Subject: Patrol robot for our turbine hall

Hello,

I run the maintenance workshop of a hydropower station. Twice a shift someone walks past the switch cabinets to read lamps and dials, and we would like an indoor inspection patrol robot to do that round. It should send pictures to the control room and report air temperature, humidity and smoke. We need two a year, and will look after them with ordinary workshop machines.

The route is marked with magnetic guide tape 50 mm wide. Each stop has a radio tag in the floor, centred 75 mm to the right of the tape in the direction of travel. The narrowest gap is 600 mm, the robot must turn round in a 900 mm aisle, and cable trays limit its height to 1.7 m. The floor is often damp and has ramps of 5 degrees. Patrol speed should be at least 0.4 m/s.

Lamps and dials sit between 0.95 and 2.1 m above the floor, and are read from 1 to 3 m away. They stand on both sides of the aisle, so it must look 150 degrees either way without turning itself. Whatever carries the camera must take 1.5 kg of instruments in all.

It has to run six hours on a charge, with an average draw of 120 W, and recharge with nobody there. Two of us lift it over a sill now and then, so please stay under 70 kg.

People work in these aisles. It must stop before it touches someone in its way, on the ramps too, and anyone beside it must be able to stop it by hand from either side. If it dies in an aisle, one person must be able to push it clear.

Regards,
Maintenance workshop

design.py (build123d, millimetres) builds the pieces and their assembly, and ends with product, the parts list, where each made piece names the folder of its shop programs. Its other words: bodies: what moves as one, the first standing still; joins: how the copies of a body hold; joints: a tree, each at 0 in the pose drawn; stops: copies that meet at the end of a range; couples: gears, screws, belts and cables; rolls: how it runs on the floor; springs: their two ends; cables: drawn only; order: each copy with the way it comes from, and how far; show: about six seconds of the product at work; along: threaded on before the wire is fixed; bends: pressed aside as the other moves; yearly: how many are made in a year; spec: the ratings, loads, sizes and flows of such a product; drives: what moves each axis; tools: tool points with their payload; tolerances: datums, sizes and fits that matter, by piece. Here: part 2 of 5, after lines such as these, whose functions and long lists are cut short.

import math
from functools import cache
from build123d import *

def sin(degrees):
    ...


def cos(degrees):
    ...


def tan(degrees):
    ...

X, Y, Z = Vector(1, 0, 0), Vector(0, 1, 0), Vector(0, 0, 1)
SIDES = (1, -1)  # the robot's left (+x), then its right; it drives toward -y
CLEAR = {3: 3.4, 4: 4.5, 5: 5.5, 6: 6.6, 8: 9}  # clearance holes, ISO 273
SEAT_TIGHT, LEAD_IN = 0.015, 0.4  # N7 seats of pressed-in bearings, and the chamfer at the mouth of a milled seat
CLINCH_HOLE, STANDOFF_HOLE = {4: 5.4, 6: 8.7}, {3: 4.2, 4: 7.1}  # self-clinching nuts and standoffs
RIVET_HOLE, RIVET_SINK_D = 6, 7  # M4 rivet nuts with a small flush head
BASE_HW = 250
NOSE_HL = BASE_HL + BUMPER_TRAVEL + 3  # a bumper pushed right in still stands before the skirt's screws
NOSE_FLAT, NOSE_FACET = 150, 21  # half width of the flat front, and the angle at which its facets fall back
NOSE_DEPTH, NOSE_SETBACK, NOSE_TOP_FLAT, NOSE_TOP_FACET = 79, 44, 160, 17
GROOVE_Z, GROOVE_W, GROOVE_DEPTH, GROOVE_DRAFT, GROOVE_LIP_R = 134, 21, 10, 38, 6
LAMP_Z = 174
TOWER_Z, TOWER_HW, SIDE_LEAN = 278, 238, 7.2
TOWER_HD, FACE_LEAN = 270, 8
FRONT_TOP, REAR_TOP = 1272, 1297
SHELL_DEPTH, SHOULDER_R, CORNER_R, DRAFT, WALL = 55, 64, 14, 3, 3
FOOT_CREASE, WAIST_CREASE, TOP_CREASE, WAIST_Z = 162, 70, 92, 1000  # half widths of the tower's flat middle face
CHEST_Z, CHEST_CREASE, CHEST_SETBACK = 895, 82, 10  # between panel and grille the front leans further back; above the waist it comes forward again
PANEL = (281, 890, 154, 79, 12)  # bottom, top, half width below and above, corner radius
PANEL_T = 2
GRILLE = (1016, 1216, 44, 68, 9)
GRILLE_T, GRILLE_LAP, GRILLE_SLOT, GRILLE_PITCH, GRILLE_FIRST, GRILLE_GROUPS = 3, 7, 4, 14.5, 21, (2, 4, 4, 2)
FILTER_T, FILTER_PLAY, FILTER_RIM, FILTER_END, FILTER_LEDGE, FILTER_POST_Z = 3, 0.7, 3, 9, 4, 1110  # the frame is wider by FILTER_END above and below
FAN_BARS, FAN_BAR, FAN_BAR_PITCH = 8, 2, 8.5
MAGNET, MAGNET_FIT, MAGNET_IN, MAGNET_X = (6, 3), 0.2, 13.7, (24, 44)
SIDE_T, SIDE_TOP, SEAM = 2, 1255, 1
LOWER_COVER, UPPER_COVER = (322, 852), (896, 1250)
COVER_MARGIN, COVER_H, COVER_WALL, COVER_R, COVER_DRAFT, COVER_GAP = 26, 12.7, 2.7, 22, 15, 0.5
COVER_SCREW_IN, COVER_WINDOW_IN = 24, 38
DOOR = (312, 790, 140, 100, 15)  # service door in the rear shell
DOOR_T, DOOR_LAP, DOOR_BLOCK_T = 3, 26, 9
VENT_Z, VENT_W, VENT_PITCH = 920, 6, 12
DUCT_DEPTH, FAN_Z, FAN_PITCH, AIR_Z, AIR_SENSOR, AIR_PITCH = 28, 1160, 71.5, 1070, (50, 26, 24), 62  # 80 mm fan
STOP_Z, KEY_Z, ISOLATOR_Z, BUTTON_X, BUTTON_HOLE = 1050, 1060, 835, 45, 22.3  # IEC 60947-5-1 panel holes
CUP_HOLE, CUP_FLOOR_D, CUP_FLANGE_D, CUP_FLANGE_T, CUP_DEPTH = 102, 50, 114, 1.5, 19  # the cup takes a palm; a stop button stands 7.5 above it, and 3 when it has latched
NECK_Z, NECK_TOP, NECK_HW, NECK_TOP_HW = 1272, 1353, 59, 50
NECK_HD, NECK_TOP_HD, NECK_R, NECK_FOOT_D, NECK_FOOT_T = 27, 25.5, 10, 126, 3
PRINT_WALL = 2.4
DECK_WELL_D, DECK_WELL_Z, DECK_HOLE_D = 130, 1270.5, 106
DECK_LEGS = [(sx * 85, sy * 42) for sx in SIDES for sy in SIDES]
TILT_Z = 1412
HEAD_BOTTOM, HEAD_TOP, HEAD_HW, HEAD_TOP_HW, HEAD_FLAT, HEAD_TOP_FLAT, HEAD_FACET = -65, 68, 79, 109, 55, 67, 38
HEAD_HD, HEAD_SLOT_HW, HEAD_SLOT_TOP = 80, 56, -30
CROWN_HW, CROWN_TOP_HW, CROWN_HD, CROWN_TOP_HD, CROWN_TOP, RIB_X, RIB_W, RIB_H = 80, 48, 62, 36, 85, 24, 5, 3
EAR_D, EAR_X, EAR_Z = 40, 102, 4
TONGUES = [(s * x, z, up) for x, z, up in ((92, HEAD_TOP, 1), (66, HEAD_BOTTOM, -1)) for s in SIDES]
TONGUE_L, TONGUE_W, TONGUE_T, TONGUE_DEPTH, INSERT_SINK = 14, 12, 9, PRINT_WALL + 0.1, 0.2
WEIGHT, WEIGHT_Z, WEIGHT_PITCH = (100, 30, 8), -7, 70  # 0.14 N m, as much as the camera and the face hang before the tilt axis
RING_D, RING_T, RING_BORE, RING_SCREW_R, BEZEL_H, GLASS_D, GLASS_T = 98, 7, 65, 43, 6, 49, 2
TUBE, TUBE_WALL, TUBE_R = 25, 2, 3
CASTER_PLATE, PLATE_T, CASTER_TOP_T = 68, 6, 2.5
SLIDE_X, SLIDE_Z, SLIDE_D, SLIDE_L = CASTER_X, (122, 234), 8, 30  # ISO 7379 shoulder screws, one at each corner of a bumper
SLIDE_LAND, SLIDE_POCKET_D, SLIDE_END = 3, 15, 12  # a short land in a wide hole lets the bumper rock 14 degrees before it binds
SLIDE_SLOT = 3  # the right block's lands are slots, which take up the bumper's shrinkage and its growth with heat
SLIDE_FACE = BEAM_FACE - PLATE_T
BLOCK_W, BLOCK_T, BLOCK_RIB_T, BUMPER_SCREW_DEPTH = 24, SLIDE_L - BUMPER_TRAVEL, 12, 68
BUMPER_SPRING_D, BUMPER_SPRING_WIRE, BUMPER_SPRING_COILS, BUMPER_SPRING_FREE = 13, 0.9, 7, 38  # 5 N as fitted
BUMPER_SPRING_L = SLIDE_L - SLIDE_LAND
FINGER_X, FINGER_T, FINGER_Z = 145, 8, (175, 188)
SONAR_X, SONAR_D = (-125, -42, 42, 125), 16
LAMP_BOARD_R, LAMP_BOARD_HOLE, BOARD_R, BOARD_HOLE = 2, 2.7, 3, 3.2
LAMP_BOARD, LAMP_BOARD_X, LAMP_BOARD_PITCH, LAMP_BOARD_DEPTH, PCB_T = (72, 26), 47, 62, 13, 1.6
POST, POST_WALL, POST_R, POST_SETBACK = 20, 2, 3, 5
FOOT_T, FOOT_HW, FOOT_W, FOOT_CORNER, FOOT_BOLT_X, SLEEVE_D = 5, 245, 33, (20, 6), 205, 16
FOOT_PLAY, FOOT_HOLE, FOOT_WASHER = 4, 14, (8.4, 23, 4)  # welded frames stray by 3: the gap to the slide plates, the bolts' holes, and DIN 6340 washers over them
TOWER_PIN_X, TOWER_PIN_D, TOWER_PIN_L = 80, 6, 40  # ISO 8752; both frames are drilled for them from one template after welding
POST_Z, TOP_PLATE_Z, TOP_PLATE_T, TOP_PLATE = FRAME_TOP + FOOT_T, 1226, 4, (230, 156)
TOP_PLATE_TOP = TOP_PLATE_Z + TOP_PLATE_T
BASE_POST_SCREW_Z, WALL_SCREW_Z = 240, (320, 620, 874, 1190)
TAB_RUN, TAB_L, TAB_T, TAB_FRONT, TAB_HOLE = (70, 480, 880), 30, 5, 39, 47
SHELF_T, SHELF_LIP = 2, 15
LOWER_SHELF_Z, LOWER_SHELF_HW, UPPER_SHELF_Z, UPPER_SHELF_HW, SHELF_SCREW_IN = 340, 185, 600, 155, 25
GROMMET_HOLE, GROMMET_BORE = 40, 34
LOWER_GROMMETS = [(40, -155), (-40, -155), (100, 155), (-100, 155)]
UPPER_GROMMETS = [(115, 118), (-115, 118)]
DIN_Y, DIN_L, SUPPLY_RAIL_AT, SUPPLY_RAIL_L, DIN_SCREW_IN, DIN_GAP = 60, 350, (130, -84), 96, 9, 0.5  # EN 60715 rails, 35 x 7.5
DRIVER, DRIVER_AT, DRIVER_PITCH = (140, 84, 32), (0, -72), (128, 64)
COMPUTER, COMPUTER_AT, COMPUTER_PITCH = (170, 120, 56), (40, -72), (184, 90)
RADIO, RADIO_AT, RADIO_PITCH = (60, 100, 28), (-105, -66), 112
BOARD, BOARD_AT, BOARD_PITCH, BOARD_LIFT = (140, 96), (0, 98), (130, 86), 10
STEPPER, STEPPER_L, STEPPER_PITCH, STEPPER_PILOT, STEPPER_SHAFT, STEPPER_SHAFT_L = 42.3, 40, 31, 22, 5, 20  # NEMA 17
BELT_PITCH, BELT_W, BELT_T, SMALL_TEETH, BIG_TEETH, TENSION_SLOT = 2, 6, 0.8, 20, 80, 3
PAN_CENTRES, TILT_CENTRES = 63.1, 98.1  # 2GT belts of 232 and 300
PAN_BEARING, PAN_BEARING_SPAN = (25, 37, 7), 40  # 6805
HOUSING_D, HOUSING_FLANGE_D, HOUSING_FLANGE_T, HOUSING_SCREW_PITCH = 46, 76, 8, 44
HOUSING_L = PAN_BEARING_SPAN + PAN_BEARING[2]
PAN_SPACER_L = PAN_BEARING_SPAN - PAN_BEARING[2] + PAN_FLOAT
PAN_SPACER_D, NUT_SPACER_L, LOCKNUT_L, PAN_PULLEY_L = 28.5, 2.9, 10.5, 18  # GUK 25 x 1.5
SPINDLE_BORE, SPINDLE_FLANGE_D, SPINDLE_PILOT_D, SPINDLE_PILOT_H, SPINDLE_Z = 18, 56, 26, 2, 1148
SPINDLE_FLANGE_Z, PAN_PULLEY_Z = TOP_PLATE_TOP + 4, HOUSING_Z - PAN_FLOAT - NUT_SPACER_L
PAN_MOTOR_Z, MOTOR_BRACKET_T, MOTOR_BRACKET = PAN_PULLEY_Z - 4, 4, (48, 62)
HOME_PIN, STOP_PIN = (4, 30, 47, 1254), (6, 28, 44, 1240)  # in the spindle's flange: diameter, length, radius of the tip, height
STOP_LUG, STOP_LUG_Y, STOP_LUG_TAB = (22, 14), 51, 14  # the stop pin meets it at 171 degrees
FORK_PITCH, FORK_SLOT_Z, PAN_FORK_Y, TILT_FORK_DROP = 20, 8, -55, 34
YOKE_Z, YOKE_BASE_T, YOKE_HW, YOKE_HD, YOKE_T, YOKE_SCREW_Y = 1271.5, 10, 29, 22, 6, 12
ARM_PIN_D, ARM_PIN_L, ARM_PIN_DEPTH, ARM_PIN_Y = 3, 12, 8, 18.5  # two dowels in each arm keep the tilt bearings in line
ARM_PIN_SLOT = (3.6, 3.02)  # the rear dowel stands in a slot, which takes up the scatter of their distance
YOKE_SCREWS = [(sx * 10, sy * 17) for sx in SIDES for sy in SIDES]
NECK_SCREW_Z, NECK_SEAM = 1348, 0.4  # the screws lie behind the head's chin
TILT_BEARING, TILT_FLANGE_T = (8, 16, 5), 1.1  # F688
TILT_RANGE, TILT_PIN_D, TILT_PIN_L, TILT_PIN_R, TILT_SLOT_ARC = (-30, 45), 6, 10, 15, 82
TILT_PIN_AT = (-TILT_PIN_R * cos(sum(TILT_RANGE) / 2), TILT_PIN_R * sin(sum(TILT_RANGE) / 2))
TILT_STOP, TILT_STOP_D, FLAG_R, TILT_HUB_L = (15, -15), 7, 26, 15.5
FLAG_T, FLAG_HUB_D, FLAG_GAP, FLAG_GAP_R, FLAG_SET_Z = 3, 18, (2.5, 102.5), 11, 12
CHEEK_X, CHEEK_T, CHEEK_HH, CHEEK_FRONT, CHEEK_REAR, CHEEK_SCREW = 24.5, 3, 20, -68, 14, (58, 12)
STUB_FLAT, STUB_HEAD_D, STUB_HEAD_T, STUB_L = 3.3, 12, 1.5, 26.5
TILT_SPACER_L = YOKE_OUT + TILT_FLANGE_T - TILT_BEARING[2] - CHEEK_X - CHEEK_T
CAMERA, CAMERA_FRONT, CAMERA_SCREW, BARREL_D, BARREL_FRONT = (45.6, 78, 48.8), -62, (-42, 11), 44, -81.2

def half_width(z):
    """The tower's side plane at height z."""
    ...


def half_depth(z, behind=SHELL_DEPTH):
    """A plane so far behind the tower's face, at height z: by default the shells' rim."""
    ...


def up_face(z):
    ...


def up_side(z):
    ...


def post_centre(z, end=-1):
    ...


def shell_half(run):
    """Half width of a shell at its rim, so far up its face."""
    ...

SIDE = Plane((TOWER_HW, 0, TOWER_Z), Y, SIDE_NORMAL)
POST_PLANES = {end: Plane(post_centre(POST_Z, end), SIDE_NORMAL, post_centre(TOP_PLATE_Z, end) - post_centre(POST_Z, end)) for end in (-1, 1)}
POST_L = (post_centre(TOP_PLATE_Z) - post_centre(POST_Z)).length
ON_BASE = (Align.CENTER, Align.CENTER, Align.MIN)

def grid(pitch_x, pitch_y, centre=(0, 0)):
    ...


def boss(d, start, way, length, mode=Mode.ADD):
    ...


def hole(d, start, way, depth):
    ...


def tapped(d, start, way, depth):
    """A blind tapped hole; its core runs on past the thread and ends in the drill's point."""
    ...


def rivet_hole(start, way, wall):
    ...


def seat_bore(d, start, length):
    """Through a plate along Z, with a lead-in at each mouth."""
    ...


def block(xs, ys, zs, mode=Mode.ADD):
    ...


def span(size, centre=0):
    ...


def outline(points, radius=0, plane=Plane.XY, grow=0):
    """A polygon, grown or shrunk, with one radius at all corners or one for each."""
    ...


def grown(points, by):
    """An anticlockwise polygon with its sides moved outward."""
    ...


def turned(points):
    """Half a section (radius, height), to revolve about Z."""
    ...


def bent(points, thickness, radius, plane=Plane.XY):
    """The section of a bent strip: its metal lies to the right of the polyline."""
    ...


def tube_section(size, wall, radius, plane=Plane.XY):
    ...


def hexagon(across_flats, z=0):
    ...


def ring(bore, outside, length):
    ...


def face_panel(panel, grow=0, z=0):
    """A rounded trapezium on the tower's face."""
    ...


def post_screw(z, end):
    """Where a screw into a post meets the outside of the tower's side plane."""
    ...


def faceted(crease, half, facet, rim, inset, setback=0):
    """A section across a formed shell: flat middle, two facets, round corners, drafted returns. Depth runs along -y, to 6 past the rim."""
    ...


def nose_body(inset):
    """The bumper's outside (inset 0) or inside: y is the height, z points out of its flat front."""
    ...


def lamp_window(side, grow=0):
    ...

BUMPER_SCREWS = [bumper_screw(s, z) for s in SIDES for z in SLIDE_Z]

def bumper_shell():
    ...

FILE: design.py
def make_rear_bumper():
    with BuildPart() as part:
        add(bumper_shell())
        for x in SONAR_X:
            hole(SONAR_D, (x, GROOVE_Z, 0), -Z, GROOVE_DEPTH + WALL + 1)
    return part.part


def lamp_plane(side):
    """On the bumper's facet, in the bumper's own coordinates."""
    return Plane((side * NOSE_FLAT, LAMP_Z, 0), (cos(NOSE_FACET), 0, -side * sin(NOSE_FACET)), (side * sin(NOSE_FACET), 0, cos(NOSE_FACET)))


def make_left_lens():
    """A plug that fills the window, a flange that is bonded behind it, and two posts for the lamp board."""
    flange_t, facet = 2, lamp_plane(1)
    with BuildPart() as part:
        add(extrude(lamp_window(1, -0.3), NOSE_DEPTH, dir=-Z, mode=Mode.PRIVATE).moved(Location(facet).inverse()))
        block((0, 100), span(60), (-WALL, 0), Mode.INTERSECT)
        extrude(outline([(3, -18), (93, -18), (93, 18), (3, 18)], 3, Plane.XY.offset(-WALL)), -flange_t)
        for s in SIDES:
            x = LAMP_BOARD_X + s * LAMP_BOARD_PITCH / 2
            boss(6, (x, 0, -WALL - flange_t), -Z, LAMP_BOARD_DEPTH - WALL - flange_t)
            hole(1.7, (x, 0, -LAMP_BOARD_DEPTH), Z, 7)
    return part.part


def make_right_lens():
    with BuildPart() as part:
        add(make_left_lens())
        mirror(about=Plane.YZ, mode=Mode.REPLACE)
    return part.part


def make_lamp_board():
    with BuildPart() as part:
        with BuildSketch():
            RectangleRounded(*LAMP_BOARD, LAMP_BOARD_R)
            with GridLocations(LAMP_BOARD_PITCH, 0, 2, 1):
                Circle(LAMP_BOARD_HOLE / 2, mode=Mode.SUBTRACT)
        extrude(amount=PCB_T)
    return part.part


BLOCK_FRONT = SLIDE_L - SLIDE_FACE - NOSE_HL
BLOCK_REAR = BLOCK_FRONT - BLOCK_T


def make_bumper_block():
    """The left one, in the bumper's coordinates. It floats on two shoulder screws, and its ribs fill the bumper's corner.
    Its finger holds the switch closed, and leaves it when any part of the bumper gives way."""
    inner, outer = span(BLOCK_W, SLIDE_X)
    low, high = SLIDE_Z[0] - SLIDE_END, SLIDE_Z[1] + SLIDE_END
    with BuildPart() as part:
        add(nose_body(WALL))
        with BuildSketch(Plane.XY.offset(BLOCK_REAR)):
            with Locations(*[(outer, z) for z in SLIDE_Z]):
                Rectangle(BASE_HW - outer, BLOCK_RIB_T, align=(Align.MIN, Align.CENTER))
        extrude(amount=-BLOCK_REAR, mode=Mode.INTERSECT)
        extrude(outline([(inner, low), (outer, low), (outer, high), (inner, high)], 4, Plane.XY.offset(BLOCK_REAR)), BLOCK_T)
        block((FINGER_X, inner), FINGER_Z, (BLOCK_REAR, BLOCK_REAR + FINGER_T))
        for z in SLIDE_Z:
            hole(SLIDE_POCKET_D, (SLIDE_X, z, BLOCK_REAR), Z, BLOCK_T - SLIDE_LAND)
            hole(CLEAR[SLIDE_D], (SLIDE_X, z, BLOCK_REAR), Z, BLOCK_T)
        for seat in BUMPER_SCREWS[:2]:
            hole(5, seat.origin, -seat.z_dir, WALL + 11)
    return part.part


def make_right_bumper_block():
    """It floats sideways on its screws, so the left block alone locates the bumper."""
    with BuildPart() as part:
        add(make_bumper_block())
        mirror(about=Plane.YZ, mode=Mode.REPLACE)
        with BuildSketch(Plane.XY.offset(BLOCK_FRONT)):
            with Locations(*[(-SLIDE_X, z) for z in SLIDE_Z]):
                SlotCenterToCenter(SLIDE_SLOT, CLEAR[SLIDE_D])
        extrude(amount=-SLIDE_LAND, mode=Mode.SUBTRACT)
    return part.part


def make_bumper_spring():
    return ring(BUMPER_SPRING_D - 2 * BUMPER_SPRING_WIRE, BUMPER_SPRING_D, BUMPER_SPRING_L)


# ================================================================ tower frame
def make_tower_foot():
    """Drawn as the front one, cut back to pass the slide plates and the bumper. A pin in each cross beam locates the tower, and the bolts float in wide holes."""
    edge, notch, back = FOOT_W / 2, SLIDE_X + TUBE / 2 + FOOT_PLAY, FOOT_PLAY - TUBE / 2
    half = [(notch, back), (notch, -edge), (FOOT_HW - FOOT_CORNER[0], -edge), (FOOT_HW, FOOT_CORNER[1] - edge), (FOOT_HW, edge)]
    with BuildPart() as part:
        with BuildSketch():
            add(outline(half + [(-x, y) for x, y in half[::-1]], 3))
            with GridLocations(2 * FOOT_BOLT_X, 0, 2, 1):
                Circle(FOOT_HOLE / 2, mode=Mode.SUBTRACT)
            with Locations((TOWER_PIN_X, 0)):
                Circle(CLEAR[TOWER_PIN_D] / 2, mode=Mode.SUBTRACT)
        extrude(amount=FOOT_T)
    return part.part


POST_LEVEL = POST_PLANES[-1].to_local_coords(POST_PLANES[-1].origin + Z)  # the upright, as the front left post sees it
POST_NUTS = [(post_centre(z) - post_centre(POST_Z)).length for z in (BASE_POST_SCREW_Z, *WALL_SCREW_Z)]


def make_post_a():
    """Front left and rear right: both ends are cut level, and +x is the face that carries the side wall."""
    with BuildPart() as part:
        extrude(tube_section(POST, POST_WALL, POST_R, Plane.XY.offset(-POST)), POST_L + 2 * POST)
        split(bisect_by=Plane((0, 0, 0), z_dir=POST_LEVEL))
        split(bisect_by=Plane((0, 0, POST_L), z_dir=-POST_LEVEL))
        for z in POST_NUTS:
            rivet_hole((POST / 2, 0, z), -X, POST_WALL)
    return part.part


def make_post_b():
    with BuildPart() as part:
        add(make_post_a())
        mirror(about=Plane.XZ, mode=Mode.REPLACE)
    return part.part


def rung_centre(shelf_z):
    return post_centre(shelf_z - POST / 2)


def rung_half(shelf_z):
    return rung_centre(shelf_z).X - POST / 2 / cos(SIDE_LEAN)


def rung(shelf_z, shelf_hw):
    with BuildPart() as part:
        extrude(tube_section(POST, POST_WALL, POST_R, Plane.YZ), rung_half(shelf_z) + POST, both=True)
        for s in SIDES:
            split(bisect_by=Plane((s * rung_half(shelf_z), 0, 0), z_dir=(-s * cos(SIDE_LEAN), 0, -sin(SIDE_LEAN))))
            rivet_hole((s * (shelf_hw - SHELF_SCREW_IN), 0, POST / 2), -Z, POST_WALL)
    return part.part


def make_lower_rung():
    return rung(LOWER_SHELF_Z, LOWER_SHELF_HW)


def make_upper_rung():
    return rung(UPPER_SHELF_Z, UPPER_SHELF_HW)


TAB_W = SHELL_DEPTH + POST_SETBACK - TAB_FRONT - 0.3


def make_shell_tab():
    """Welded by its edge to a post, under a shell's return; the tapped hole is at the origin, and y runs toward the post."""
    near = TAB_FRONT - TAB_HOLE
    with BuildPart() as part:
        corners = [(-TAB_L / 2, near), (TAB_L / 2, near), (TAB_L / 2, near + TAB_W), (-TAB_L / 2, near + TAB_W)]
        extrude(outline(corners, [6, 6, 0, 0]), TAB_T)
        Hole(2.5)
    return part.part


HOUSING_SCREWS = grid(HOUSING_SCREW_PITCH, HOUSING_SCREW_PITCH)
PAN_FORK_SCREWS = [(s * FORK_PITCH / 2, PAN_FORK_Y) for s in SIDES]


def make_top_plate():
    """Ties the four posts, and carries the pan bearing, its motor, stop and home sensor, and the deck."""
    with BuildPart() as part:
        with BuildSketch():
            RectangleRounded(*TOP_PLATE, 4)
            Circle(HOUSING_D / 2 + 0.15, mode=Mode.SUBTRACT)
            with Locations((0, STOP_LUG_Y)):
                Rectangle(PLATE_T + 0.4, STOP_LUG_TAB + 0.4, mode=Mode.SUBTRACT)
            with Locations((-70, 0)):  # lets warm air rise under the deck
                SlotOverall(56, 36, rotation=90, mode=Mode.SUBTRACT)
            for points, d in ((HOUSING_SCREWS, CLEAR[5]), (DECK_LEGS, CLEAR[4]), (PAN_FORK_SCREWS, STANDOFF_HOLE[3])):
                with Locations(*points):
                    Circle(d / 2, mode=Mode.SUBTRACT)
        extrude(amount=TOP_PLATE_T)
    return part.part


def make_stop_lug():
    """Stands on the top plate, its tab in a slot; x is rearward, y is up."""
    (width, height), tab, depth = STOP_LUG, STOP_LUG_TAB / 2, TOP_PLATE_T - 0.5
    half = [(tab, -depth), (tab, 0), (width / 2, 0), (width / 2, height)]
    with BuildPart() as part:
        extrude(outline(half + [(-x, y) for x, y in half[::-1]], [1, 0, 0, 1, 1, 0, 0, 1]), PLATE_T)
    return part.part


def make_motor_bracket():
    """Hangs under the top plate. The pan motor slides in from the side, pulley and all, and along its slots to tension the belt."""
    (length, width), t = MOTOR_BRACKET, MOTOR_BRACKET_T
    height = TOP_PLATE_Z - PAN_MOTOR_Z + t
    with BuildPart() as part:
        extrude(bent([(-width / 2, height), (-width / 2, t), (width / 2, t), (width / 2, height)], t, t, Plane.YZ), length / 2, both=True)
        with BuildSketch():
            with Locations((length / 2, 0)):
                SlotCenterToCenter(length + TENSION_SLOT, STEPPER_PILOT + 0.5)
            with GridLocations(STEPPER_PITCH, STEPPER_PITCH, 2, 2):
                SlotCenterToCenter(TENSION_SLOT, CLEAR[3])
        extrude(amount=t, mode=Mode.SUBTRACT)
    return part.part


def shelf_screws(shelf_z, shelf_hw):
    return grid(2 * (shelf_hw - SHELF_SCREW_IN), -2 * rung_centre(shelf_z).Y)


def shelf(shelf_z, shelf_hw, grommets, nuts, standoffs=()):
    with BuildPart() as part:
        inside = shelf_hw - SHELF_T
        channel = [(-inside, SHELF_LIP), (-inside, SHELF_T), (inside, SHELF_T), (inside, SHELF_LIP)]
        extrude(bent(channel, SHELF_T, SHELF_T, Plane.XZ), round(POST / 2 - rung_centre(shelf_z).Y), both=True)
        for points, d in ((shelf_screws(shelf_z, shelf_hw), CLEAR[5]), (grommets, GROMMET_HOLE), (nuts, CLINCH_HOLE[4]), (standoffs, STANDOFF_HOLE[3])):
            for x, y in points:
                hole(d, (x, y, 0), Z, SHELF_T)
    return part.part


DIN_SCREWS = [(x + s * (length / 2 - DIN_SCREW_IN), y) for (x, y), length in (((0, DIN_Y), DIN_L), (SUPPLY_RAIL_AT, SUPPLY_RAIL_L)) for s in SIDES]
DRIVER_SCREWS = grid(*DRIVER_PITCH, DRIVER_AT)
COMPUTER_SCREWS = grid(*COMPUTER_PITCH, COMPUTER_AT)
RADIO_SCREWS = [(RADIO_AT[0], RADIO_AT[1] + s * RADIO_PITCH / 2) for s in SIDES]
BOARD_SCREWS = grid(*BOARD_PITCH, BOARD_AT)


def make_lower_shelf():
    return shelf(LOWER_SHELF_Z, LOWER_SHELF_HW, LOWER_GROMMETS, DIN_SCREWS + DRIVER_SCREWS)


def make_upper_shelf():
    return shelf(UPPER_SHELF_Z, UPPER_SHELF_HW, UPPER_GROMMETS, COMPUTER_SCREWS + RADIO_SCREWS, BOARD_SCREWS)


def make_controller_board():
    with BuildPart() as part:
        with BuildSketch():
            RectangleRounded(*BOARD, BOARD_R)
            with GridLocations(*BOARD_PITCH, 2, 2):
                Circle(BOARD_HOLE / 2, mode=Mode.SUBTRACT)
        extrude(amount=PCB_T)
    return part.part


# ================================================================ tower skin
def shoulder_run(top):
    return up_face(top) - SHOULDER_R * cos(FACE_LEAN) + SHELL_DEPTH * tan(FACE_LEAN)


@cache
def shell_body(top, waist, inset, setback=0):
    """A tower shell's outside (inset 0) or inside: y runs up its face, z points out of it. The shoulder turns back to a level top."""
    shoulder = shoulder_run(top)
    chest = [(up_face(CHEST_Z), CHEST_CREASE, 16, 0), (up_face(WAIST_Z), waist, 13, setback)] if setback else [(up_face(WAIST_Z), waist, 16, 0)]
    rows = [(-20, FOOT_CREASE + 2, 18, 0), *chest, (shoulder, TOP_CREASE, 21, 0)]
    turns = [0, 22, 44, 66, 88]
    with BuildPart() as part:
        loft([Plane((0, run, 0), X, -Y) * faceted(crease, shell_half(run), facet, SHELL_DEPTH, inset, back) for run, crease, facet, back in rows], ruled=True)
        loft([Plane((0, shoulder + SHOULDER_R * sin(a), SHOULDER_R * (cos(a) - 1)), X, (0, -cos(a), sin(a)))
              * faceted(TOP_CREASE - 8 * sin(a), shell_half(shoulder + 0.8 * SHOULDER_R * sin(a)), 21 - a / 7, SHELL_DEPTH, inset) for a in turns])
    return part.part


def tab_plane(run, side):
    """On the inside of a shell's return, at a screw; z points outward, y toward the rim. In the shell's own coordinates."""
    along = Vector(-side * tan(SIDE_LEAN) * cos(FACE_LEAN), 1, 0).normalized()
    normal = Vector(side, tan(SIDE_LEAN) * cos(FACE_LEAN), tan(DRAFT)).normalized()
    x = shell_half(run) - (SHELL_DEPTH - TAB_HOLE) * tan(DRAFT) - WALL / cos(DRAFT)
    return Plane((side * x, run, -TAB_HOLE), -side * along, normal)


SHELL_TABS = [tab_plane(run, side) for side in SIDES for run in TAB_RUN]


def shell(top, waist, setback=0):
    with BuildPart() as part:
        add(shell_body(top, waist, 0, setback))
        split(bisect_by=Plane.XY.offset(-SHELL_DEPTH))
        split(bisect_by=Plane((0, 0, 0), z_dir=(0, cos(FACE_LEAN), sin(FACE_LEAN))))
        add(shell_body(top, waist, WALL, setback), mode=Mode.SUBTRACT)
        for tab in SHELL_TABS:
            hole(CLEAR[6], tab.origin - tab.z_dir, tab.z_dir, WALL + 2)
    return part.part


GRILLE_LEAN = math.degrees(math.atan2(CHEST_SETBACK, shoulder_run(FRONT_TOP) - up_face(WAIST_Z)))
GRILLE_SEAT = Pos(0, shoulder_run(FRONT_TOP)) * Rot(GRILLE_LEAN, 0, 0) * Pos(0, -shoulder_run(FRONT_TOP))  # the front shell's face above the waist


def make_front_shell():
    with BuildPart() as part:
        add(shell(FRONT_TOP, WAIST_CREASE, CHEST_SETBACK))
        extrude(face_panel(GRILLE, -GRILLE_LAP, 1), -CHEST_SETBACK - WALL - 2, mode=Mode.SUBTRACT)
    return part.part


def panel_half(panel, run):
    bottom, top, below, above, _ = panel
    return below + (above - below) * (run - up_face(bottom)) / (up_face(top) - up_face(bottom))


REAR_WAIST = 105
DOOR_SCREWS = [(s * (panel_half(DOOR, run) - DOOR_LAP / 2), run) for run in (up_face(DOOR[0]) + 60, up_face(DOOR[1]) - 60) for s in SIDES]
VENTS = [(up_face(VENT_Z) + k * VENT_PITCH, length) for k, length in zip((-2.5, -1.5, -0.5, 0.5, 1.5, 2.5), (44, 64, 72, 72, 64, 44))]
BUTTONS = [(s * BUTTON_X, up_face(z)) for z in (KEY_Z, ISOLATOR_Z) for s in SIDES]  # reset, key, brake release, isolator


def make_rear_shell():
    with BuildPart() as part:
        add(shell(REAR_TOP, REAR_WAIST))
        with BuildSketch(Plane.XY.offset(1)):
            add(face_panel(DOOR, -DOOR_LAP))
            for run, length in VENTS:
                with Locations((0, run)):
                    SlotOverall(length, VENT_W)
            with Locations(*BUTTONS):
                Circle(BUTTON_HOLE / 2)
            with Locations(*DOOR_SCREWS):
                Circle(CLEAR[4] / 2)
        extrude(amount=-WALL - 2, mode=Mode.SUBTRACT)
    return part.part


def make_front_panel():
    with BuildPart() as part:
        extrude(face_panel(PANEL), PANEL_T)
    return part.part


def make_grille():
    """Twelve slots in four groups, each group between two upright slots that follow the edge."""
    runs = [up_face(GRILLE[1]) - GRILLE_FIRST - k * GRILLE_PITCH for k in range(sum(GRILLE_GROUPS))]
    with BuildPart() as part:
        with BuildSketch():
            add(face_panel(GRILLE))
            for run in runs:
                with Locations((0, run)):
                    SlotOverall(2 * panel_half(GRILLE, run) - 37, GRILLE_SLOT, mode=Mode.SUBTRACT)
            for k, count in enumerate(GRILLE_GROUPS):
                first = sum(GRILLE_GROUPS[:k])
                high, low = runs[first] + 7 * (k == 0), runs[first + count - 1] - 7 * (k == len(GRILLE_GROUPS) - 1)
                for s in SIDES:
                    middle = (high + low) / 2
                    SlotCenterPoint((s * (panel_half(GRILLE, middle) - 13), middle), (s * (panel_half(GRILLE, high) - 13), high), GRILLE_SLOT, mode=Mode.SUBTRACT)
        extrude(amount=GRILLE_T)
    return part.part


FILTER_ENDS = (GRILLE[0] + FILTER_END, GRILLE[1] - FILTER_END)
FILTER = (*FILTER_ENDS, *(panel_half(GRILLE, up_face(z)) for z in FILTER_ENDS), 0)
FILTER_IN = GRILLE_LAP + FILTER_PLAY + FILTER_RIM
MAGNETS = [(s * x, run) for x, run in zip(MAGNET_X, (up_face(GRILLE[0]) + MAGNET_IN, up_face(GRILLE[1]) - MAGNET_IN)) for s in SIDES]


def make_filter_frame():
    """Bonded behind the grille, which it centres in the shell's opening. Four pairs of magnets hold it to the duct with 25 N,
    so the grille pulls off to the front and bares the mat."""
    with BuildPart() as part:
        with BuildSketch():
            add(face_panel(GRILLE, -GRILLE_LAP - FILTER_PLAY))
            add(face_panel(FILTER, -FILTER_IN), mode=Mode.SUBTRACT)
            with Locations(*MAGNETS):
                Circle((MAGNET[0] + MAGNET_FIT) / 2, mode=Mode.SUBTRACT)
        extrude(amount=FILTER_T)
    return part.part


def make_filter_mat():
    """Coarse open-cell foam: it stops lint, and lets smoke through. It lies in the frame, shut in between the grille and the duct's ledge."""
    with BuildPart() as part:
        extrude(face_panel(FILTER, -FILTER_IN), FILTER_T)
    return part.part


FAN_SCREWS = grid(FAN_PITCH, FAN_PITCH, (0, up_face(FAN_Z)))
AIR_SCREWS = [(s * AIR_PITCH / 2, up_face(AIR_Z)) for s in SIDES]


def make_air_duct():
    """Bonded behind the shell's opening; z = 0 is its back. The fan draws room air through it, past the air sensor, and blows it into the tower.
    The filter mat bears on the ledge round its mouth and on the post in its middle; bars keep fingers off the fan while the mat is out."""
    room = [face_panel(GRILLE, -WALL, z) for z in (WALL, WALL + 2)]
    mouth = [face_panel(FILTER, -FILTER_IN - FILTER_LEDGE, z) for z in (DUCT_DEPTH - 2, DUCT_DEPTH)]
    with BuildPart() as part:
        extrude(face_panel(GRILLE), DUCT_DEPTH)
        loft(room + mouth, ruled=True, mode=Mode.SUBTRACT)
        boss(8, (0, up_face(FILTER_POST_Z), 0), Z, DUCT_DEPTH)
        for x, y in MAGNETS:
            hole(MAGNET[0] + MAGNET_FIT, (x, y, DUCT_DEPTH), -Z, MAGNET[1])
        for points, d in ((FAN_SCREWS, 4), (AIR_SCREWS, 3)):
            for x, y in points:
                boss(d + 6, (x, y, 0), Z, 2.5 * d)
                hole(d + 1, (x, y, 0), Z, 2.5 * d)
        with BuildSketch():
            with Locations((0, up_face(FAN_Z))):
                Circle(38)
                with GridLocations(FAN_BAR_PITCH, 0, FAN_BARS, 1):
                    Rectangle(FAN_BAR, 80, mode=Mode.SUBTRACT)
            with Locations((0, up_face(AIR_Z))):
                RectangleRounded(AIR_SENSOR[0] + 0.6, AIR_SENSOR[1] + 0.6, 3)
        extrude(amount=WALL, mode=Mode.SUBTRACT)
    return part.part


def make_door():
    with BuildPart() as part:
        extrude(face_panel(DOOR), DOOR_T)
        with Locations(*DOOR_SCREWS):
            Hole(CLEAR[5] / 2)
    return part.part


def make_door_block():
    with BuildPart() as part:
        with BuildSketch():
            RectangleRounded(16, 36, 4)
            Circle(2.5, mode=Mode.SUBTRACT)
        extrude(amount=DOOR_BLOCK_T)
    return part.part


def cover_corners(cover, grow=0):
    """A side cover's outline on the side wall: its edges follow the shells' rims."""
    bottom, top = [(half_depth(z) - COVER_MARGIN, up_side(z)) for z in cover]
    return grown([(-bottom[0], bottom[1]), bottom, top, (-top[0], top[1])], grow)


COVER_SCREWS = {cover: cover_corners(cover, -COVER_SCREW_IN) for cover in (LOWER_COVER, UPPER_COVER)}
WALL_SCREWS = [tuple(SIDE.to_local_coords(post_screw(z, end)))[:2] for end in (-1, 1) for z in WALL_SCREW_Z]


def make_side_wall():
    """Braces the posts; z = 0 is its inner face."""
    bottom, top = [(half_depth(z) - SEAM, up_side(z)) for z in (TOWER_Z, SIDE_TOP)]
    with BuildPart() as part:
        with BuildSketch():
            add(outline([(-bottom[0], bottom[1]), bottom, top, (-top[0], top[1])], 2))
            for cover, screws in COVER_SCREWS.items():
                add(outline(cover_corners(cover, -COVER_WINDOW_IN), 12), mode=Mode.SUBTRACT)
                with Locations(*screws):
                    Circle(STANDOFF_HOLE[4] / 2, mode=Mode.SUBTRACT)
            with Locations(*WALL_SCREWS):
                Circle(CLEAR[5] / 2, mode=Mode.SUBTRACT)
        extrude(amount=SIDE_T)
    return part.part


@cache
def cover_body(cover, inset):
    """A side cover's outside (inset 0) or inside, from 4 below the side wall's face."""
    levels = [(z, -z * tan(COVER_DRAFT) - inset / cos(COVER_DRAFT)) for z in (-4, COVER_H - inset)]
    with BuildPart() as part:
        loft([outline(cover_corners(cover), COVER_R + grow, Plane.XY.offset(z), grow) for z, grow in levels], ruled=True)
        fillet(faces().sort_by(Axis.Z)[-1].edges(), 6 - inset)
    return part.part


def side_cover(cover):
    with BuildPart() as part:
        add(cover_body(cover, 0))
        split(bisect_by=Plane.XY.offset(COVER_GAP))
        add(cover_body(cover, COVER_WALL), mode=Mode.SUBTRACT)
        for x, y in COVER_SCREWS[cover]:
            hole(CLEAR[5], (x, y, COVER_H), -Z, COVER_WALL + 1)
    return part.part


def make_lower_cover():
    return side_cover(LOWER_COVER)


def make_upper_cover():
    with BuildPart() as part:
        add(side_cover(UPPER_COVER))
        hole(CUP_HOLE, (0, up_side(STOP_Z), COVER_H), -Z, COVER_WALL + 1)
    return part.part


def make_button_cup():
    """The stop button's yellow ground, bonded by its flange to the cover's face (z = 0)."""
    mouth, floor, flange, bore, under = CUP_HOLE / 2 - 0.2, CUP_FLOOR_D / 2, CUP_FLANGE_D / 2, BUTTON_HOLE / 2, -CUP_DEPTH - WALL
    with BuildPart() as part:
        revolve(turned([(bore, under), (floor, under), (mouth, -COVER_WALL), (mouth, 0), (flange, 0), (flange, CUP_FLANGE_T), (mouth - PRINT_WALL, CUP_FLANGE_T),
                        (mouth - PRINT_WALL, 0), (floor - 1.5, -CUP_DEPTH), (bore, -CUP_DEPTH)]), Axis.Z)
    return part.part


def deck_body(inset):
    """Between the shells' rims, rising from the front one to the rear one; z = 0 is the top plate's face."""
    bottom = SIDE_TOP + SEAM - inset - inset
    front, rear = SEAM - half_depth(FRONT_TOP), half_depth(REAR_TOP) - SEAM
    side_view = [(SEAM - half_depth(bottom), bottom), (half_depth(bottom) - SEAM, bottom), (rear, REAR_TOP), (front, FRONT_TOP)]
    with BuildPart() as part:
        extrude(outline([(y, z - TOP_PLATE_TOP) for y, z in side_view], plane=Plane.YZ, grow=-inset), TOWER_HW, both=True)
        for s in SIDES:
            split(bisect_by=Plane((s * half_width(TOP_PLATE_TOP), 0, 0), z_dir=(-s * cos(SIDE_LEAN), 0, -sin(SIDE_LEAN))).offset(inset))
        fillet(faces().sort_by(Axis.Z)[-1].edges().sort_by(SortBy.LENGTH)[:2], 12 - inset)
    return part.part


DECK_SLOPE = Vector(0, half_depth(REAR_TOP) + half_depth(FRONT_TOP) - 2 * SEAM, REAR_TOP - FRONT_TOP)
DECK_FACE = Plane((0, SEAM - half_depth(FRONT_TOP), FRONT_TOP - TOP_PLATE_TOP), X, X.cross(DECK_SLOPE))


def upright_deck():
    well = DECK_WELL_Z - TOP_PLATE_TOP
    with BuildPart() as part:
        boss(DECK_WELL_D + 2 * PRINT_WALL, (0, 0, well - PRINT_WALL), Z, 40)
        for x, y in DECK_LEGS:
            boss(12, (x, y, 0), Z, 80)
        add(deck_body(0).cut(deck_body(PRINT_WALL)))
        split(bisect_by=DECK_FACE, keep=Keep.BOTTOM)
        hole(DECK_WELL_D, (0, 0, well), Z, 40)
        hole(DECK_HOLE_D, (0, 0, 0), Z, 80)
        for x, y in DECK_LEGS:
            hole(5, (x, y, 0), Z, 11)
    return part.part


def make_deck():
    """The tower's top, with a level well in which the neck turns; z = 0 is its sloping face."""
    with BuildPart() as part:
        add(upright_deck().moved(Location(DECK_FACE).inverse()))
    return part.part


# ================================================================ pan unit; z = 0 is the lower end of each piece
def make_pan_housing():
    """Its spigot centres it in the top plate; a shoulder lies between the two bearing seats."""
    seat, width, body, flange = (PAN_BEARING[1] - SEAT_TIGHT) / 2, PAN_BEARING[2], HOUSING_D / 2, HOUSING_FLANGE_D / 2
    face, shoulder = HOUSING_L - TOP_PLATE_T, seat - 1.5
    with BuildPart() as part:
        revolve(turned([(seat + 0.5, 0), (body, 0), (body, face - HOUSING_FLANGE_T), (flange, face - HOUSING_FLANGE_T), (flange, face), (body, face),
                        (body, HOUSING_L - 0.5), (body - 0.5, HOUSING_L), (seat + 0.5, HOUSING_L), (seat, HOUSING_L - 0.5), (seat, HOUSING_L - width),
                        (shoulder, HOUSING_L - width), (shoulder, width), (seat, width), (seat, 0.5)]), Axis.Z)
        with Locations(*HOUSING_SCREWS):
            Hole(2.5)
    return part.part


SPINDLE_THREAD, SPINDLE_RELIEF, YOKE_TAP = 13, 3.15, 10  # M25 x 1.5, right through the locknut's nylon ring
PIN_HOLES = [(d, z - SPINDLE_Z, SPINDLE_FLANGE_D / 2 - tip + length + 2) for d, length, tip, z in (HOME_PIN, STOP_PIN)]  # diameter, height, depth


def make_spindle():
    """Hollow for the head's cables. A locknut draws pulley, spacers and bearings up against its shoulder."""
    shoulder, under, face = TOP_PLATE_TOP - SPINDLE_Z, SPINDLE_FLANGE_Z - SPINDLE_Z, YOKE_Z - SPINDLE_Z
    seat, bore, flange, pilot = PAN_BEARING[0] / 2, SPINDLE_BORE / 2, SPINDLE_FLANGE_D / 2, SPINDLE_PILOT_D / 2 - 0.025
    top, relief, slip = face + SPINDLE_PILOT_H, SPINDLE_THREAD + SPINDLE_RELIEF, seat - 0.005
    with BuildPart() as part:
        revolve(turned([(bore + 0.5, 0), (seat - 1, 0), (seat, 1), (seat, SPINDLE_THREAD), (seat - 1.1, SPINDLE_THREAD), (seat - 1.1, relief), (slip, relief),
                        (slip, shoulder), (PAN_SPACER_D / 2, shoulder), (PAN_SPACER_D / 2, under), (flange, under), (flange, face), (pilot, face),
                        (pilot, top - 0.5), (pilot - 0.5, top), (bore + 2.5, top), (bore, top - 7), (bore, 0.5)]), Axis.Z)
        for x, y in YOKE_SCREWS:
            tapped(4, (x, y, face), -Z, YOKE_TAP)
        for d, z, depth in PIN_HOLES:
            hole(d, (0, -flange, z), Y, depth)
    return part.part


def make_pan_spacer():
    return ring(PAN_BEARING[0] + 0.1, PAN_SPACER_D, PAN_SPACER_L)

def make_nut_spacer():
    return ring(PAN_BEARING[0] + 0.1, PAN_SPACER_D, NUT_SPACER_L)


# ================================================================ yoke, neck and head
YOKE_ARM_TAP = 9


def make_yoke_base():
    with BuildPart() as part:
        Box(2 * YOKE_HW, 2 * YOKE_HD, YOKE_BASE_T, align=ON_BASE)
        Hole(SPINDLE_PILOT_D / 2)
        with BuildSketch():  # the cables leave this way, behind the motor
            SlotCenterPoint((-8, 0), (-14, 0), 20)
        extrude(amount=YOKE_BASE_T, mode=Mode.SUBTRACT)
        with Locations(*YOKE_SCREWS):
            Hole(CLEAR[4] / 2)
        for x, y in grid(2 * YOKE_HW, 2 * YOKE_SCREW_Y):
            tapped(4, (x, y, YOKE_BASE_T / 2), -math.copysign(1, x) * X, YOKE_ARM_TAP)
        for x, y in grid(2 * YOKE_HW, 2 * ARM_PIN_Y):
            hole(ARM_PIN_D, (x, y, YOKE_BASE_T / 2), -math.copysign(1, x) * X, ARM_PIN_DEPTH)
    return part.part


YOKE_ARM_L = TILT_Z - YOKE_Z
ARM_PINS = REAR_PIN, FRONT_PIN = [(s * ARM_PIN_Y, YOKE_BASE_T / 2 - YOKE_ARM_L) for s in SIDES]
TILT_MOTOR_SCREWS = grid(STEPPER_PITCH, STEPPER_PITCH, (0, -TILT_CENTRES))
TILT_FORK_SCREWS = [(s * FORK_PITCH / 2, -TILT_FORK_DROP) for s in SIDES]
NECK_TAP, TILT_SEAT_D = 6, TILT_BEARING[1] - SEAT_TIGHT


def yoke_arm():
    """Lies in XY with the tilt axis at the origin: x is rearward, y is up."""
    with BuildPart() as part:
        with BuildSketch():
            Circle(YOKE_HD)
            Rectangle(2 * YOKE_HD, YOKE_ARM_L, align=(Align.CENTER, Align.MAX))
            with Locations(*[(s * YOKE_SCREW_Y, YOKE_BASE_T / 2 - YOKE_ARM_L) for s in SIDES]):
                Circle(CLEAR[4] / 2, mode=Mode.SUBTRACT)
            with Locations(FRONT_PIN):
                Circle(ARM_PIN_D / 2, mode=Mode.SUBTRACT)
            with Locations(REAR_PIN):
                SlotOverall(*ARM_PIN_SLOT, mode=Mode.SUBTRACT)
            with Locations(TILT_PIN_AT):
                Circle(TILT_PIN_D / 2, mode=Mode.SUBTRACT)
        extrude(amount=YOKE_T)
        seat_bore(TILT_SEAT_D, (0, 0, 0), YOKE_T)
        for s in SIDES:
            tapped(3, (s * YOKE_HD, NECK_SCREW_Z - TILT_Z, YOKE_T / 2), -s * X, NECK_TAP)
    return part.part


def make_drive_arm():
    """The motor slides in its slots to tension the belt."""
    with BuildPart() as part:
        add(yoke_arm())
        with BuildSketch():
            with Locations((0, -TILT_CENTRES)):
                SlotCenterToCenter(TENSION_SLOT, STEPPER_PILOT + 0.5, rotation=90)
            with Locations(*TILT_MOTOR_SCREWS):
                SlotCenterToCenter(TENSION_SLOT, CLEAR[3], rotation=90)
        extrude(amount=YOKE_T, mode=Mode.SUBTRACT)
    return part.part


def make_idle_arm():
    with BuildPart() as part:
        add(yoke_arm())
        with BuildSketch():
            with Locations((0, -82)):  # the home sensor's lead comes through here
                SlotOverall(70, 20, rotation=90)
            with Locations(*TILT_FORK_SCREWS, TILT_STOP):
                Circle(1.5)
        extrude(amount=YOKE_T, mode=Mode.SUBTRACT)
    return part.part


def make_neck_half():
    """Drawn as the rear one; its ribs lie on the yoke's arms. The two come off to bare the tilt drive, and their round foot shuts the deck's well."""
    height, screw_x = NECK_TOP - NECK_Z, YOKE_HW + YOKE_T / 2
    with BuildPart() as part:
        Cylinder(NECK_FOOT_D / 2, NECK_FOOT_T, align=ON_BASE)
        for inset, mode in ((0, Mode.ADD), (PRINT_WALL, Mode.SUBTRACT)):
            for z, hw, hd in ((0, NECK_HW, NECK_HD), (height, NECK_TOP_HW, NECK_TOP_HD)):
                with BuildSketch(Plane.XY.offset(z)):
                    RectangleRounded(2 * (hw - inset), 2 * (hd - inset), NECK_R - inset)
            loft(mode=mode)
        for s in SIDES:
            block(span(8, s * screw_x), (YOKE_HD, NECK_TOP_HD - 0.3), (0, height))
            hole(CLEAR[3], (s * screw_x, YOKE_HD, NECK_SCREW_Z - NECK_Z), Y, 8)
            hole(6.5, (s * screw_x, NECK_TOP_HD - 0.5, NECK_SCREW_Z - NECK_Z), Y, 4)
        split(bisect_by=Plane((0, NECK_SEAM / 2, 0), z_dir=Y))
    return part.part


def flatted(d, flat, plane=Plane.XY):
    """A round section with one flat, toward +x."""
    with BuildSketch(plane) as sketch:
        Circle(d / 2)
        with Locations((flat, 0)):
            Rectangle(d, d, align=(Align.MIN, Align.CENTER), mode=Mode.SUBTRACT)
    return sketch.sketch


STUB_TAP = 9


def make_tilt_stub():
    """Its flat drives the cheek; z = 0 is under its head."""
    r = TILT_BEARING[0] / 2 - 0.005
    with BuildPart() as part:
        revolve(turned([(0, -STUB_HEAD_T), (STUB_HEAD_D / 2, -STUB_HEAD_T), (STUB_HEAD_D / 2, 0), (r, 0), (r, STUB_L - 0.4), (r - 0.4, STUB_L), (0, STUB_L)]), Axis.Z)
        block((STUB_FLAT, r + 1), span(10), (0, STUB_L), Mode.SUBTRACT)
        tapped(3, (0, 0, STUB_L), -Z, STUB_TAP)
    return part.part


def make_tilt_spacer():
    return ring(TILT_BEARING[0] + 0.1, 10.5, TILT_SPACER_L)


def make_cheek():
    """One side of the cradle, drawn as the left one about the tilt axis; the right one is the same, turned over."""
    web = Plane((CHEEK_X, 0, 0), Y, X)
    with BuildPart() as part:
        angle = [(CHEEK_SCREW[0] + 8, CHEEK_FRONT), (CHEEK_X, CHEEK_FRONT), (CHEEK_X, CHEEK_REAR)]
        extrude(bent(angle, CHEEK_T, CHEEK_T), CHEEK_HH, both=True)
        extrude(flatted(TILT_BEARING[0] + 0.1, STUB_FLAT + 0.05, web), CHEEK_T, mode=Mode.SUBTRACT)
        with BuildSketch(web):  # its ends meet the pin in the arm when a hand forces the head into the rubber stop
            with BuildLine(mode=Mode.PRIVATE) as track:
                CenterArc((0, 0), TILT_PIN_R, 180 - TILT_SLOT_ARC / 2, TILT_SLOT_ARC)
            SlotArc(track.edge(), TILT_PIN_D + 0.6)
        extrude(amount=CHEEK_T, mode=Mode.SUBTRACT)
        for s in SIDES:
            hole(CLEAR[3], (CHEEK_X, CAMERA_SCREW[0], s * CAMERA_SCREW[1]), X, CHEEK_T)
            hole(CLEAR[3], (CHEEK_SCREW[0], CHEEK_FRONT, s * CHEEK_SCREW[1]), Y, CHEEK_T)
    return part.part


FLAG_VANE = span(FLAG_T, FORK_SLOT_Z - TILT_FLANGE_T)


def flag_gap():
    """A sector of a ring that runs out past the flag's rim."""
    home, far = FLAG_GAP
    with BuildSketch() as sketch:
        Circle(FLAG_R + 5)
        Circle(FLAG_GAP_R, mode=Mode.SUBTRACT)
        Polygon((0, 0), *[(60 * sin(a), 60 * cos(a)) for a in (far, (home + far) / 2, home)], align=None, mode=Mode.INTERSECT)
        fillet(vertices(), 3.5)
    return sketch.sketch


def make_tilt_flag():
    """One edge of its gap is the home mark; both edges meet the rubber stop 3 degrees past the range. x is rearward, y is down.
    Its metal hub takes the stub screw's preload, and a set screw on the stub's flat leaves it no play."""
    bore, hub, (near, far) = TILT_BEARING[0] / 2, FLAG_HUB_D / 2, FLAG_VANE
    with BuildPart() as part:
        revolve(turned([(bore, 0), (5.25, 0), (5.25, 0.5), (hub, hub - 4.75), (hub, near), (FLAG_R, near), (FLAG_R, far), (hub, far), (hub, TILT_HUB_L), (bore, TILT_HUB_L)]), Axis.Z)
        extrude(flag_gap(), TILT_HUB_L, mode=Mode.SUBTRACT)
        hole(3, (0, 0, FLAG_SET_Z), X, hub)
    return part.part


@cache
def head_body(inset):
    """The head's outside (inset 0) or inside, about the tilt axis: it widens upward, and has a low crown."""
    def plan(z):
        t = (z - HEAD_BOTTOM) / (HEAD_TOP - HEAD_BOTTOM)
        half, flat = HEAD_HW + t * (HEAD_TOP_HW - HEAD_HW), HEAD_FLAT + t * (HEAD_TOP_FLAT - HEAD_FLAT)
        corner = HEAD_HD - (half - flat) * tan(HEAD_FACET)
        right = [(flat, -HEAD_HD), (half, -corner), (half, corner), (flat, HEAD_HD)]
        return outline(right + [(-x, -y) for x, y in right], [0, 7 - inset, 7 - inset, 0] * 2, Plane.XY.offset(z), -inset)

    with BuildPart() as part:
        for z, hw, hd in ((HEAD_TOP - inset, CROWN_HW, CROWN_HD), (CROWN_TOP - inset, CROWN_TOP_HW, CROWN_TOP_HD)):
            with BuildSketch(Plane.XY.offset(z)):
                RectangleRounded(2 * (hw - inset / 3), 2 * (hd - inset / 3), 22)
        loft(ruled=True)
        fillet(faces().sort_by(Axis.Z)[-1].edges(), 25 - inset)
        loft([plan(HEAD_BOTTOM + inset), plan(HEAD_TOP - inset)], ruled=True)
    return part.part


@cache
def head_shell():
    """Both halves as one, open below and low at the rear where the neck swings."""
    with BuildPart() as part:
        add(head_body(0))
        rib = [(-CROWN_HD - 6, HEAD_TOP), (CROWN_HD + 6, HEAD_TOP), (CROWN_TOP_HD + 2, CROWN_TOP + RIB_H), (-CROWN_TOP_HD - 2, CROWN_TOP + RIB_H)]
        for s in SIDES:
            extrude(outline(rib, [0, 0, 15, 15], Plane.YZ.offset(s * RIB_X)), RIB_W / 2, both=True)
            with Locations(Plane((s * EAR_X, 0, EAR_Z), z_dir=-s * X)):
                Cone(EAR_D / 2, EAR_D / 2 + 8, 16, align=ON_BASE)
        add(head_body(PRINT_WALL), mode=Mode.SUBTRACT)
        block(span(2 * HEAD_SLOT_HW), (PRINT_WALL - HEAD_HD, HEAD_HD), (HEAD_BOTTOM, HEAD_SLOT_TOP), Mode.SUBTRACT)
    return part.part


RING_SCREWS = [(RING_SCREW_R * cos(a), RING_SCREW_R * sin(a)) for a in (90, 210, 330)]
CHEEK_SCREWS = grid(2 * CHEEK_SCREW[0], 2 * CHEEK_SCREW[1])
# the upper tongues take their screws from above, the lower ones from the rear: the mouth of each insert, its way out, and the wall that its screw clamps
HEAD_SCREWS = [(Vector(x, TONGUE_L / 2, z - TONGUE_DEPTH), Z, TONGUE_DEPTH) if up > 0 else (Vector(x, TONGUE_L, z + TONGUE_DEPTH + TONGUE_T / 2), Y, WALL) for x, z, up in TONGUES]
WEIGHT_SCREWS = [(s * WEIGHT_PITCH / 2, HEAD_HD, WEIGHT_Z) for s in SIDES]


def make_head_front():
    """Screwed to the cradle; four tongues reach into the rear half and locate it."""
    with BuildPart() as part:
        add(head_shell())
        split(bisect_by=Plane.XZ)
        for x, z, up in TONGUES:
            tip, back = TONGUE_L, TONGUE_DEPTH + TONGUE_T
            tongue = [(-22, 1), (0, 1), (0, TONGUE_DEPTH), (tip - 2, TONGUE_DEPTH), (tip, TONGUE_DEPTH + 1), (tip, back), (-8, back)]
            extrude(outline([(y, z - up * depth) for y, depth in tongue], plane=Plane.YZ.offset(x)), TONGUE_W / 2, both=True)
        for mouth, way, _ in HEAD_SCREWS:
            hole(4, mouth, -way, TONGUE_T)
        for x, z in CHEEK_SCREWS:
            boss(9, (x, CHEEK_FRONT, z), -Y, HEAD_HD + CHEEK_FRONT - PRINT_WALL + 0.8)
            hole(4, (x, CHEEK_FRONT, z), -Y, 8.5)
        hole(RING_BORE - 10, (0, -HEAD_HD, 0), Y, PRINT_WALL)
        for x, z in RING_SCREWS:
            hole(2.6, (x, -HEAD_HD, z), Y, PRINT_WALL)
    return part.part


def make_head_back():
    """Two tubes lead the lower screws and their driver to the tongues."""
    with BuildPart() as part:
        for mouth, way, _ in HEAD_SCREWS[2:]:
            boss(11, mouth, way, HEAD_HD)
        add(head_body(0), mode=Mode.INTERSECT)
        add(head_shell())
        split(bisect_by=Plane.XZ, keep=Keep.BOTTOM)
        for mouth, way, wall in HEAD_SCREWS:
            hole(CLEAR[3], mouth, way, wall)
        for mouth, way, wall in HEAD_SCREWS[2:]:
            hole(7, mouth + way * wall, way, HEAD_HD)
        for seat in WEIGHT_SCREWS:
            hole(CLEAR[4], seat, -Y, PRINT_WALL)
    return part.part


def make_counterweight():
    """Inside the head's back; with it the stepper's detent alone holds the head at any tilt."""
    with BuildPart() as part:
        with BuildSketch():
            RectangleRounded(*WEIGHT[:2], 3)
            with GridLocations(WEIGHT_PITCH, 0, 2, 1):
                Circle(2, mode=Mode.SUBTRACT)
        extrude(amount=WEIGHT[2])
    return part.part


def make_lens_ring():
    """A shallow dish on the head's face (z = 0), screwed from inside."""
    outside, bore = RING_D / 2, RING_BORE / 2
    with BuildPart() as part:
        revolve(outline([(bore, 0), (outside, 0), (outside, RING_T), (RING_SCREW_R - 1, RING_T), (bore, 2)], [0, 0, 2.5, 6, 0], Plane.XZ), Axis.Z)
        for x, y in RING_SCREWS:
            hole(1.7, (x, y, 0), Z, RING_T - 1.8)
    return part.part


def make_lens_bezel():
    """Bonded to the face inside the lens ring; the window lies in its rebate."""
    outside, glass, seat = RING_BORE / 2 - 0.2, GLASS_D / 2 + 0.3, BEZEL_H - GLASS_T
    with BuildPart() as part:
        revolve(turned([(BARREL_D / 2 + 2, 0), (outside, 0), (outside, 2), (glass + 1.5, BEZEL_H), (glass, BEZEL_H), (glass, seat), (BARREL_D / 2 + 0.5, seat),
                        (BARREL_D / 2 + 0.5, 1.5)]), Axis.Z)
    return part.part


def make_lens_seal():
    return ring(BARREL_D - 8, BARREL_D, BEZEL_H - GLASS_T)


# ================================================================ standard parts
def screw(d, length, head, key):
    """head: half its section, from the bearing face up to its top."""
    with BuildPart() as part:
        revolve(turned([(0, -length), (0.39 * d, -length), (d / 2, 0.11 * d - length), *head, (0, head[-1][1])]), Axis.Z)
        extrude(hexagon(key, head[-1][1]), -0.4 * d, mode=Mode.SUBTRACT)
    return part.part


def cap_screw(d, length):
    head, key = {3: (5.5, 2.5), 4: (7, 3), 5: (8.5, 4), 6: (10, 5), 8: (13, 6)}[d]
    return screw(d, length, [(d / 2, 0), (head / 2, 0), (head / 2, 0.9 * d), (0.45 * head, d)], key)


def button_screw(d, length):
    head, key = {3: (5.7, 2), 4: (7.6, 2.5), 5: (9.5, 3), 6: (10.5, 4)}[d]
    return screw(d, length, [(d / 2, 0), (head / 2, 0), (head / 2, 0.08 * d), (0.44 * head, 0.25 * d), (0.42 * d, 0.55 * d)], key)


def countersunk_screw(length):
    return screw(5, length, [(2.5, -3.1), (5.6, 0)], 3)


def clinch_stud(d, length):
    with BuildPart() as part:
        Cylinder(d / 2, length, align=ON_BASE)
        chamfer(edges().sort_by(Axis.Z)[-1], 0.6)
    return part.part


def set_screw(d, length):
    return screw(d, length, [(d / 2, 0)], d / 2)


def tapping_screw():
    with BuildPart() as part:
        revolve(turned([(0, -6.5), (0.2, -6.5), (1.1, -4.75), (1.1, 0), (2.1, 0), (2.1, 1.05), (1.4, 1.8), (0, 1.8)]), Axis.Z)
    return part.part


def shoulder_screw():
    return screw(6, SLIDE_L + 11, [(3, -SLIDE_L), (SLIDE_D / 2, -SLIDE_L), (SLIDE_D / 2, 0), (6.5, 0), (6.5, 5.5)], 4)


def nut(d, across_flats, height, collar=0):
    with BuildPart() as part:
        extrude(hexagon(across_flats), height)
        if collar:
            boss(across_flats - 1.5, (0, 0, height), Z, collar)
        Hole(d / 2)
    return part.part


def insert(d, length):
    with BuildPart() as part:
        boss(d + 1, (0, 0, 0), -Z, length)
        Hole(d / 2)
    return part.part


def clinch_nut(d, body, height):
    shank = CLINCH_HOLE[d] / 2
    with BuildPart() as part:
        revolve(turned([(d / 2, -0.9), (shank, -0.9), (shank, 0), (body / 2, 0), (body / 2, height), (d / 2, height)]), Axis.Z)
    return part.part


RIVET_THREAD = (-3.2, -9)


def rivet_nut():
    """As set: its head is flush with the tube, and its shank has folded up behind the wall."""
    r, sink, (fold, end) = RIVET_HOLE / 2, RIVET_SINK_D / 2, RIVET_THREAD
    with BuildPart() as part:
        revolve(turned([(2.4, 0), (sink, 0), (r, r - sink), (r, -POST_WALL), (4.2, -POST_WALL), (4.2, fold), (r, fold), (r, end), (2, end), (2, fold), (2.4, fold)]), Axis.Z)
    return part.part
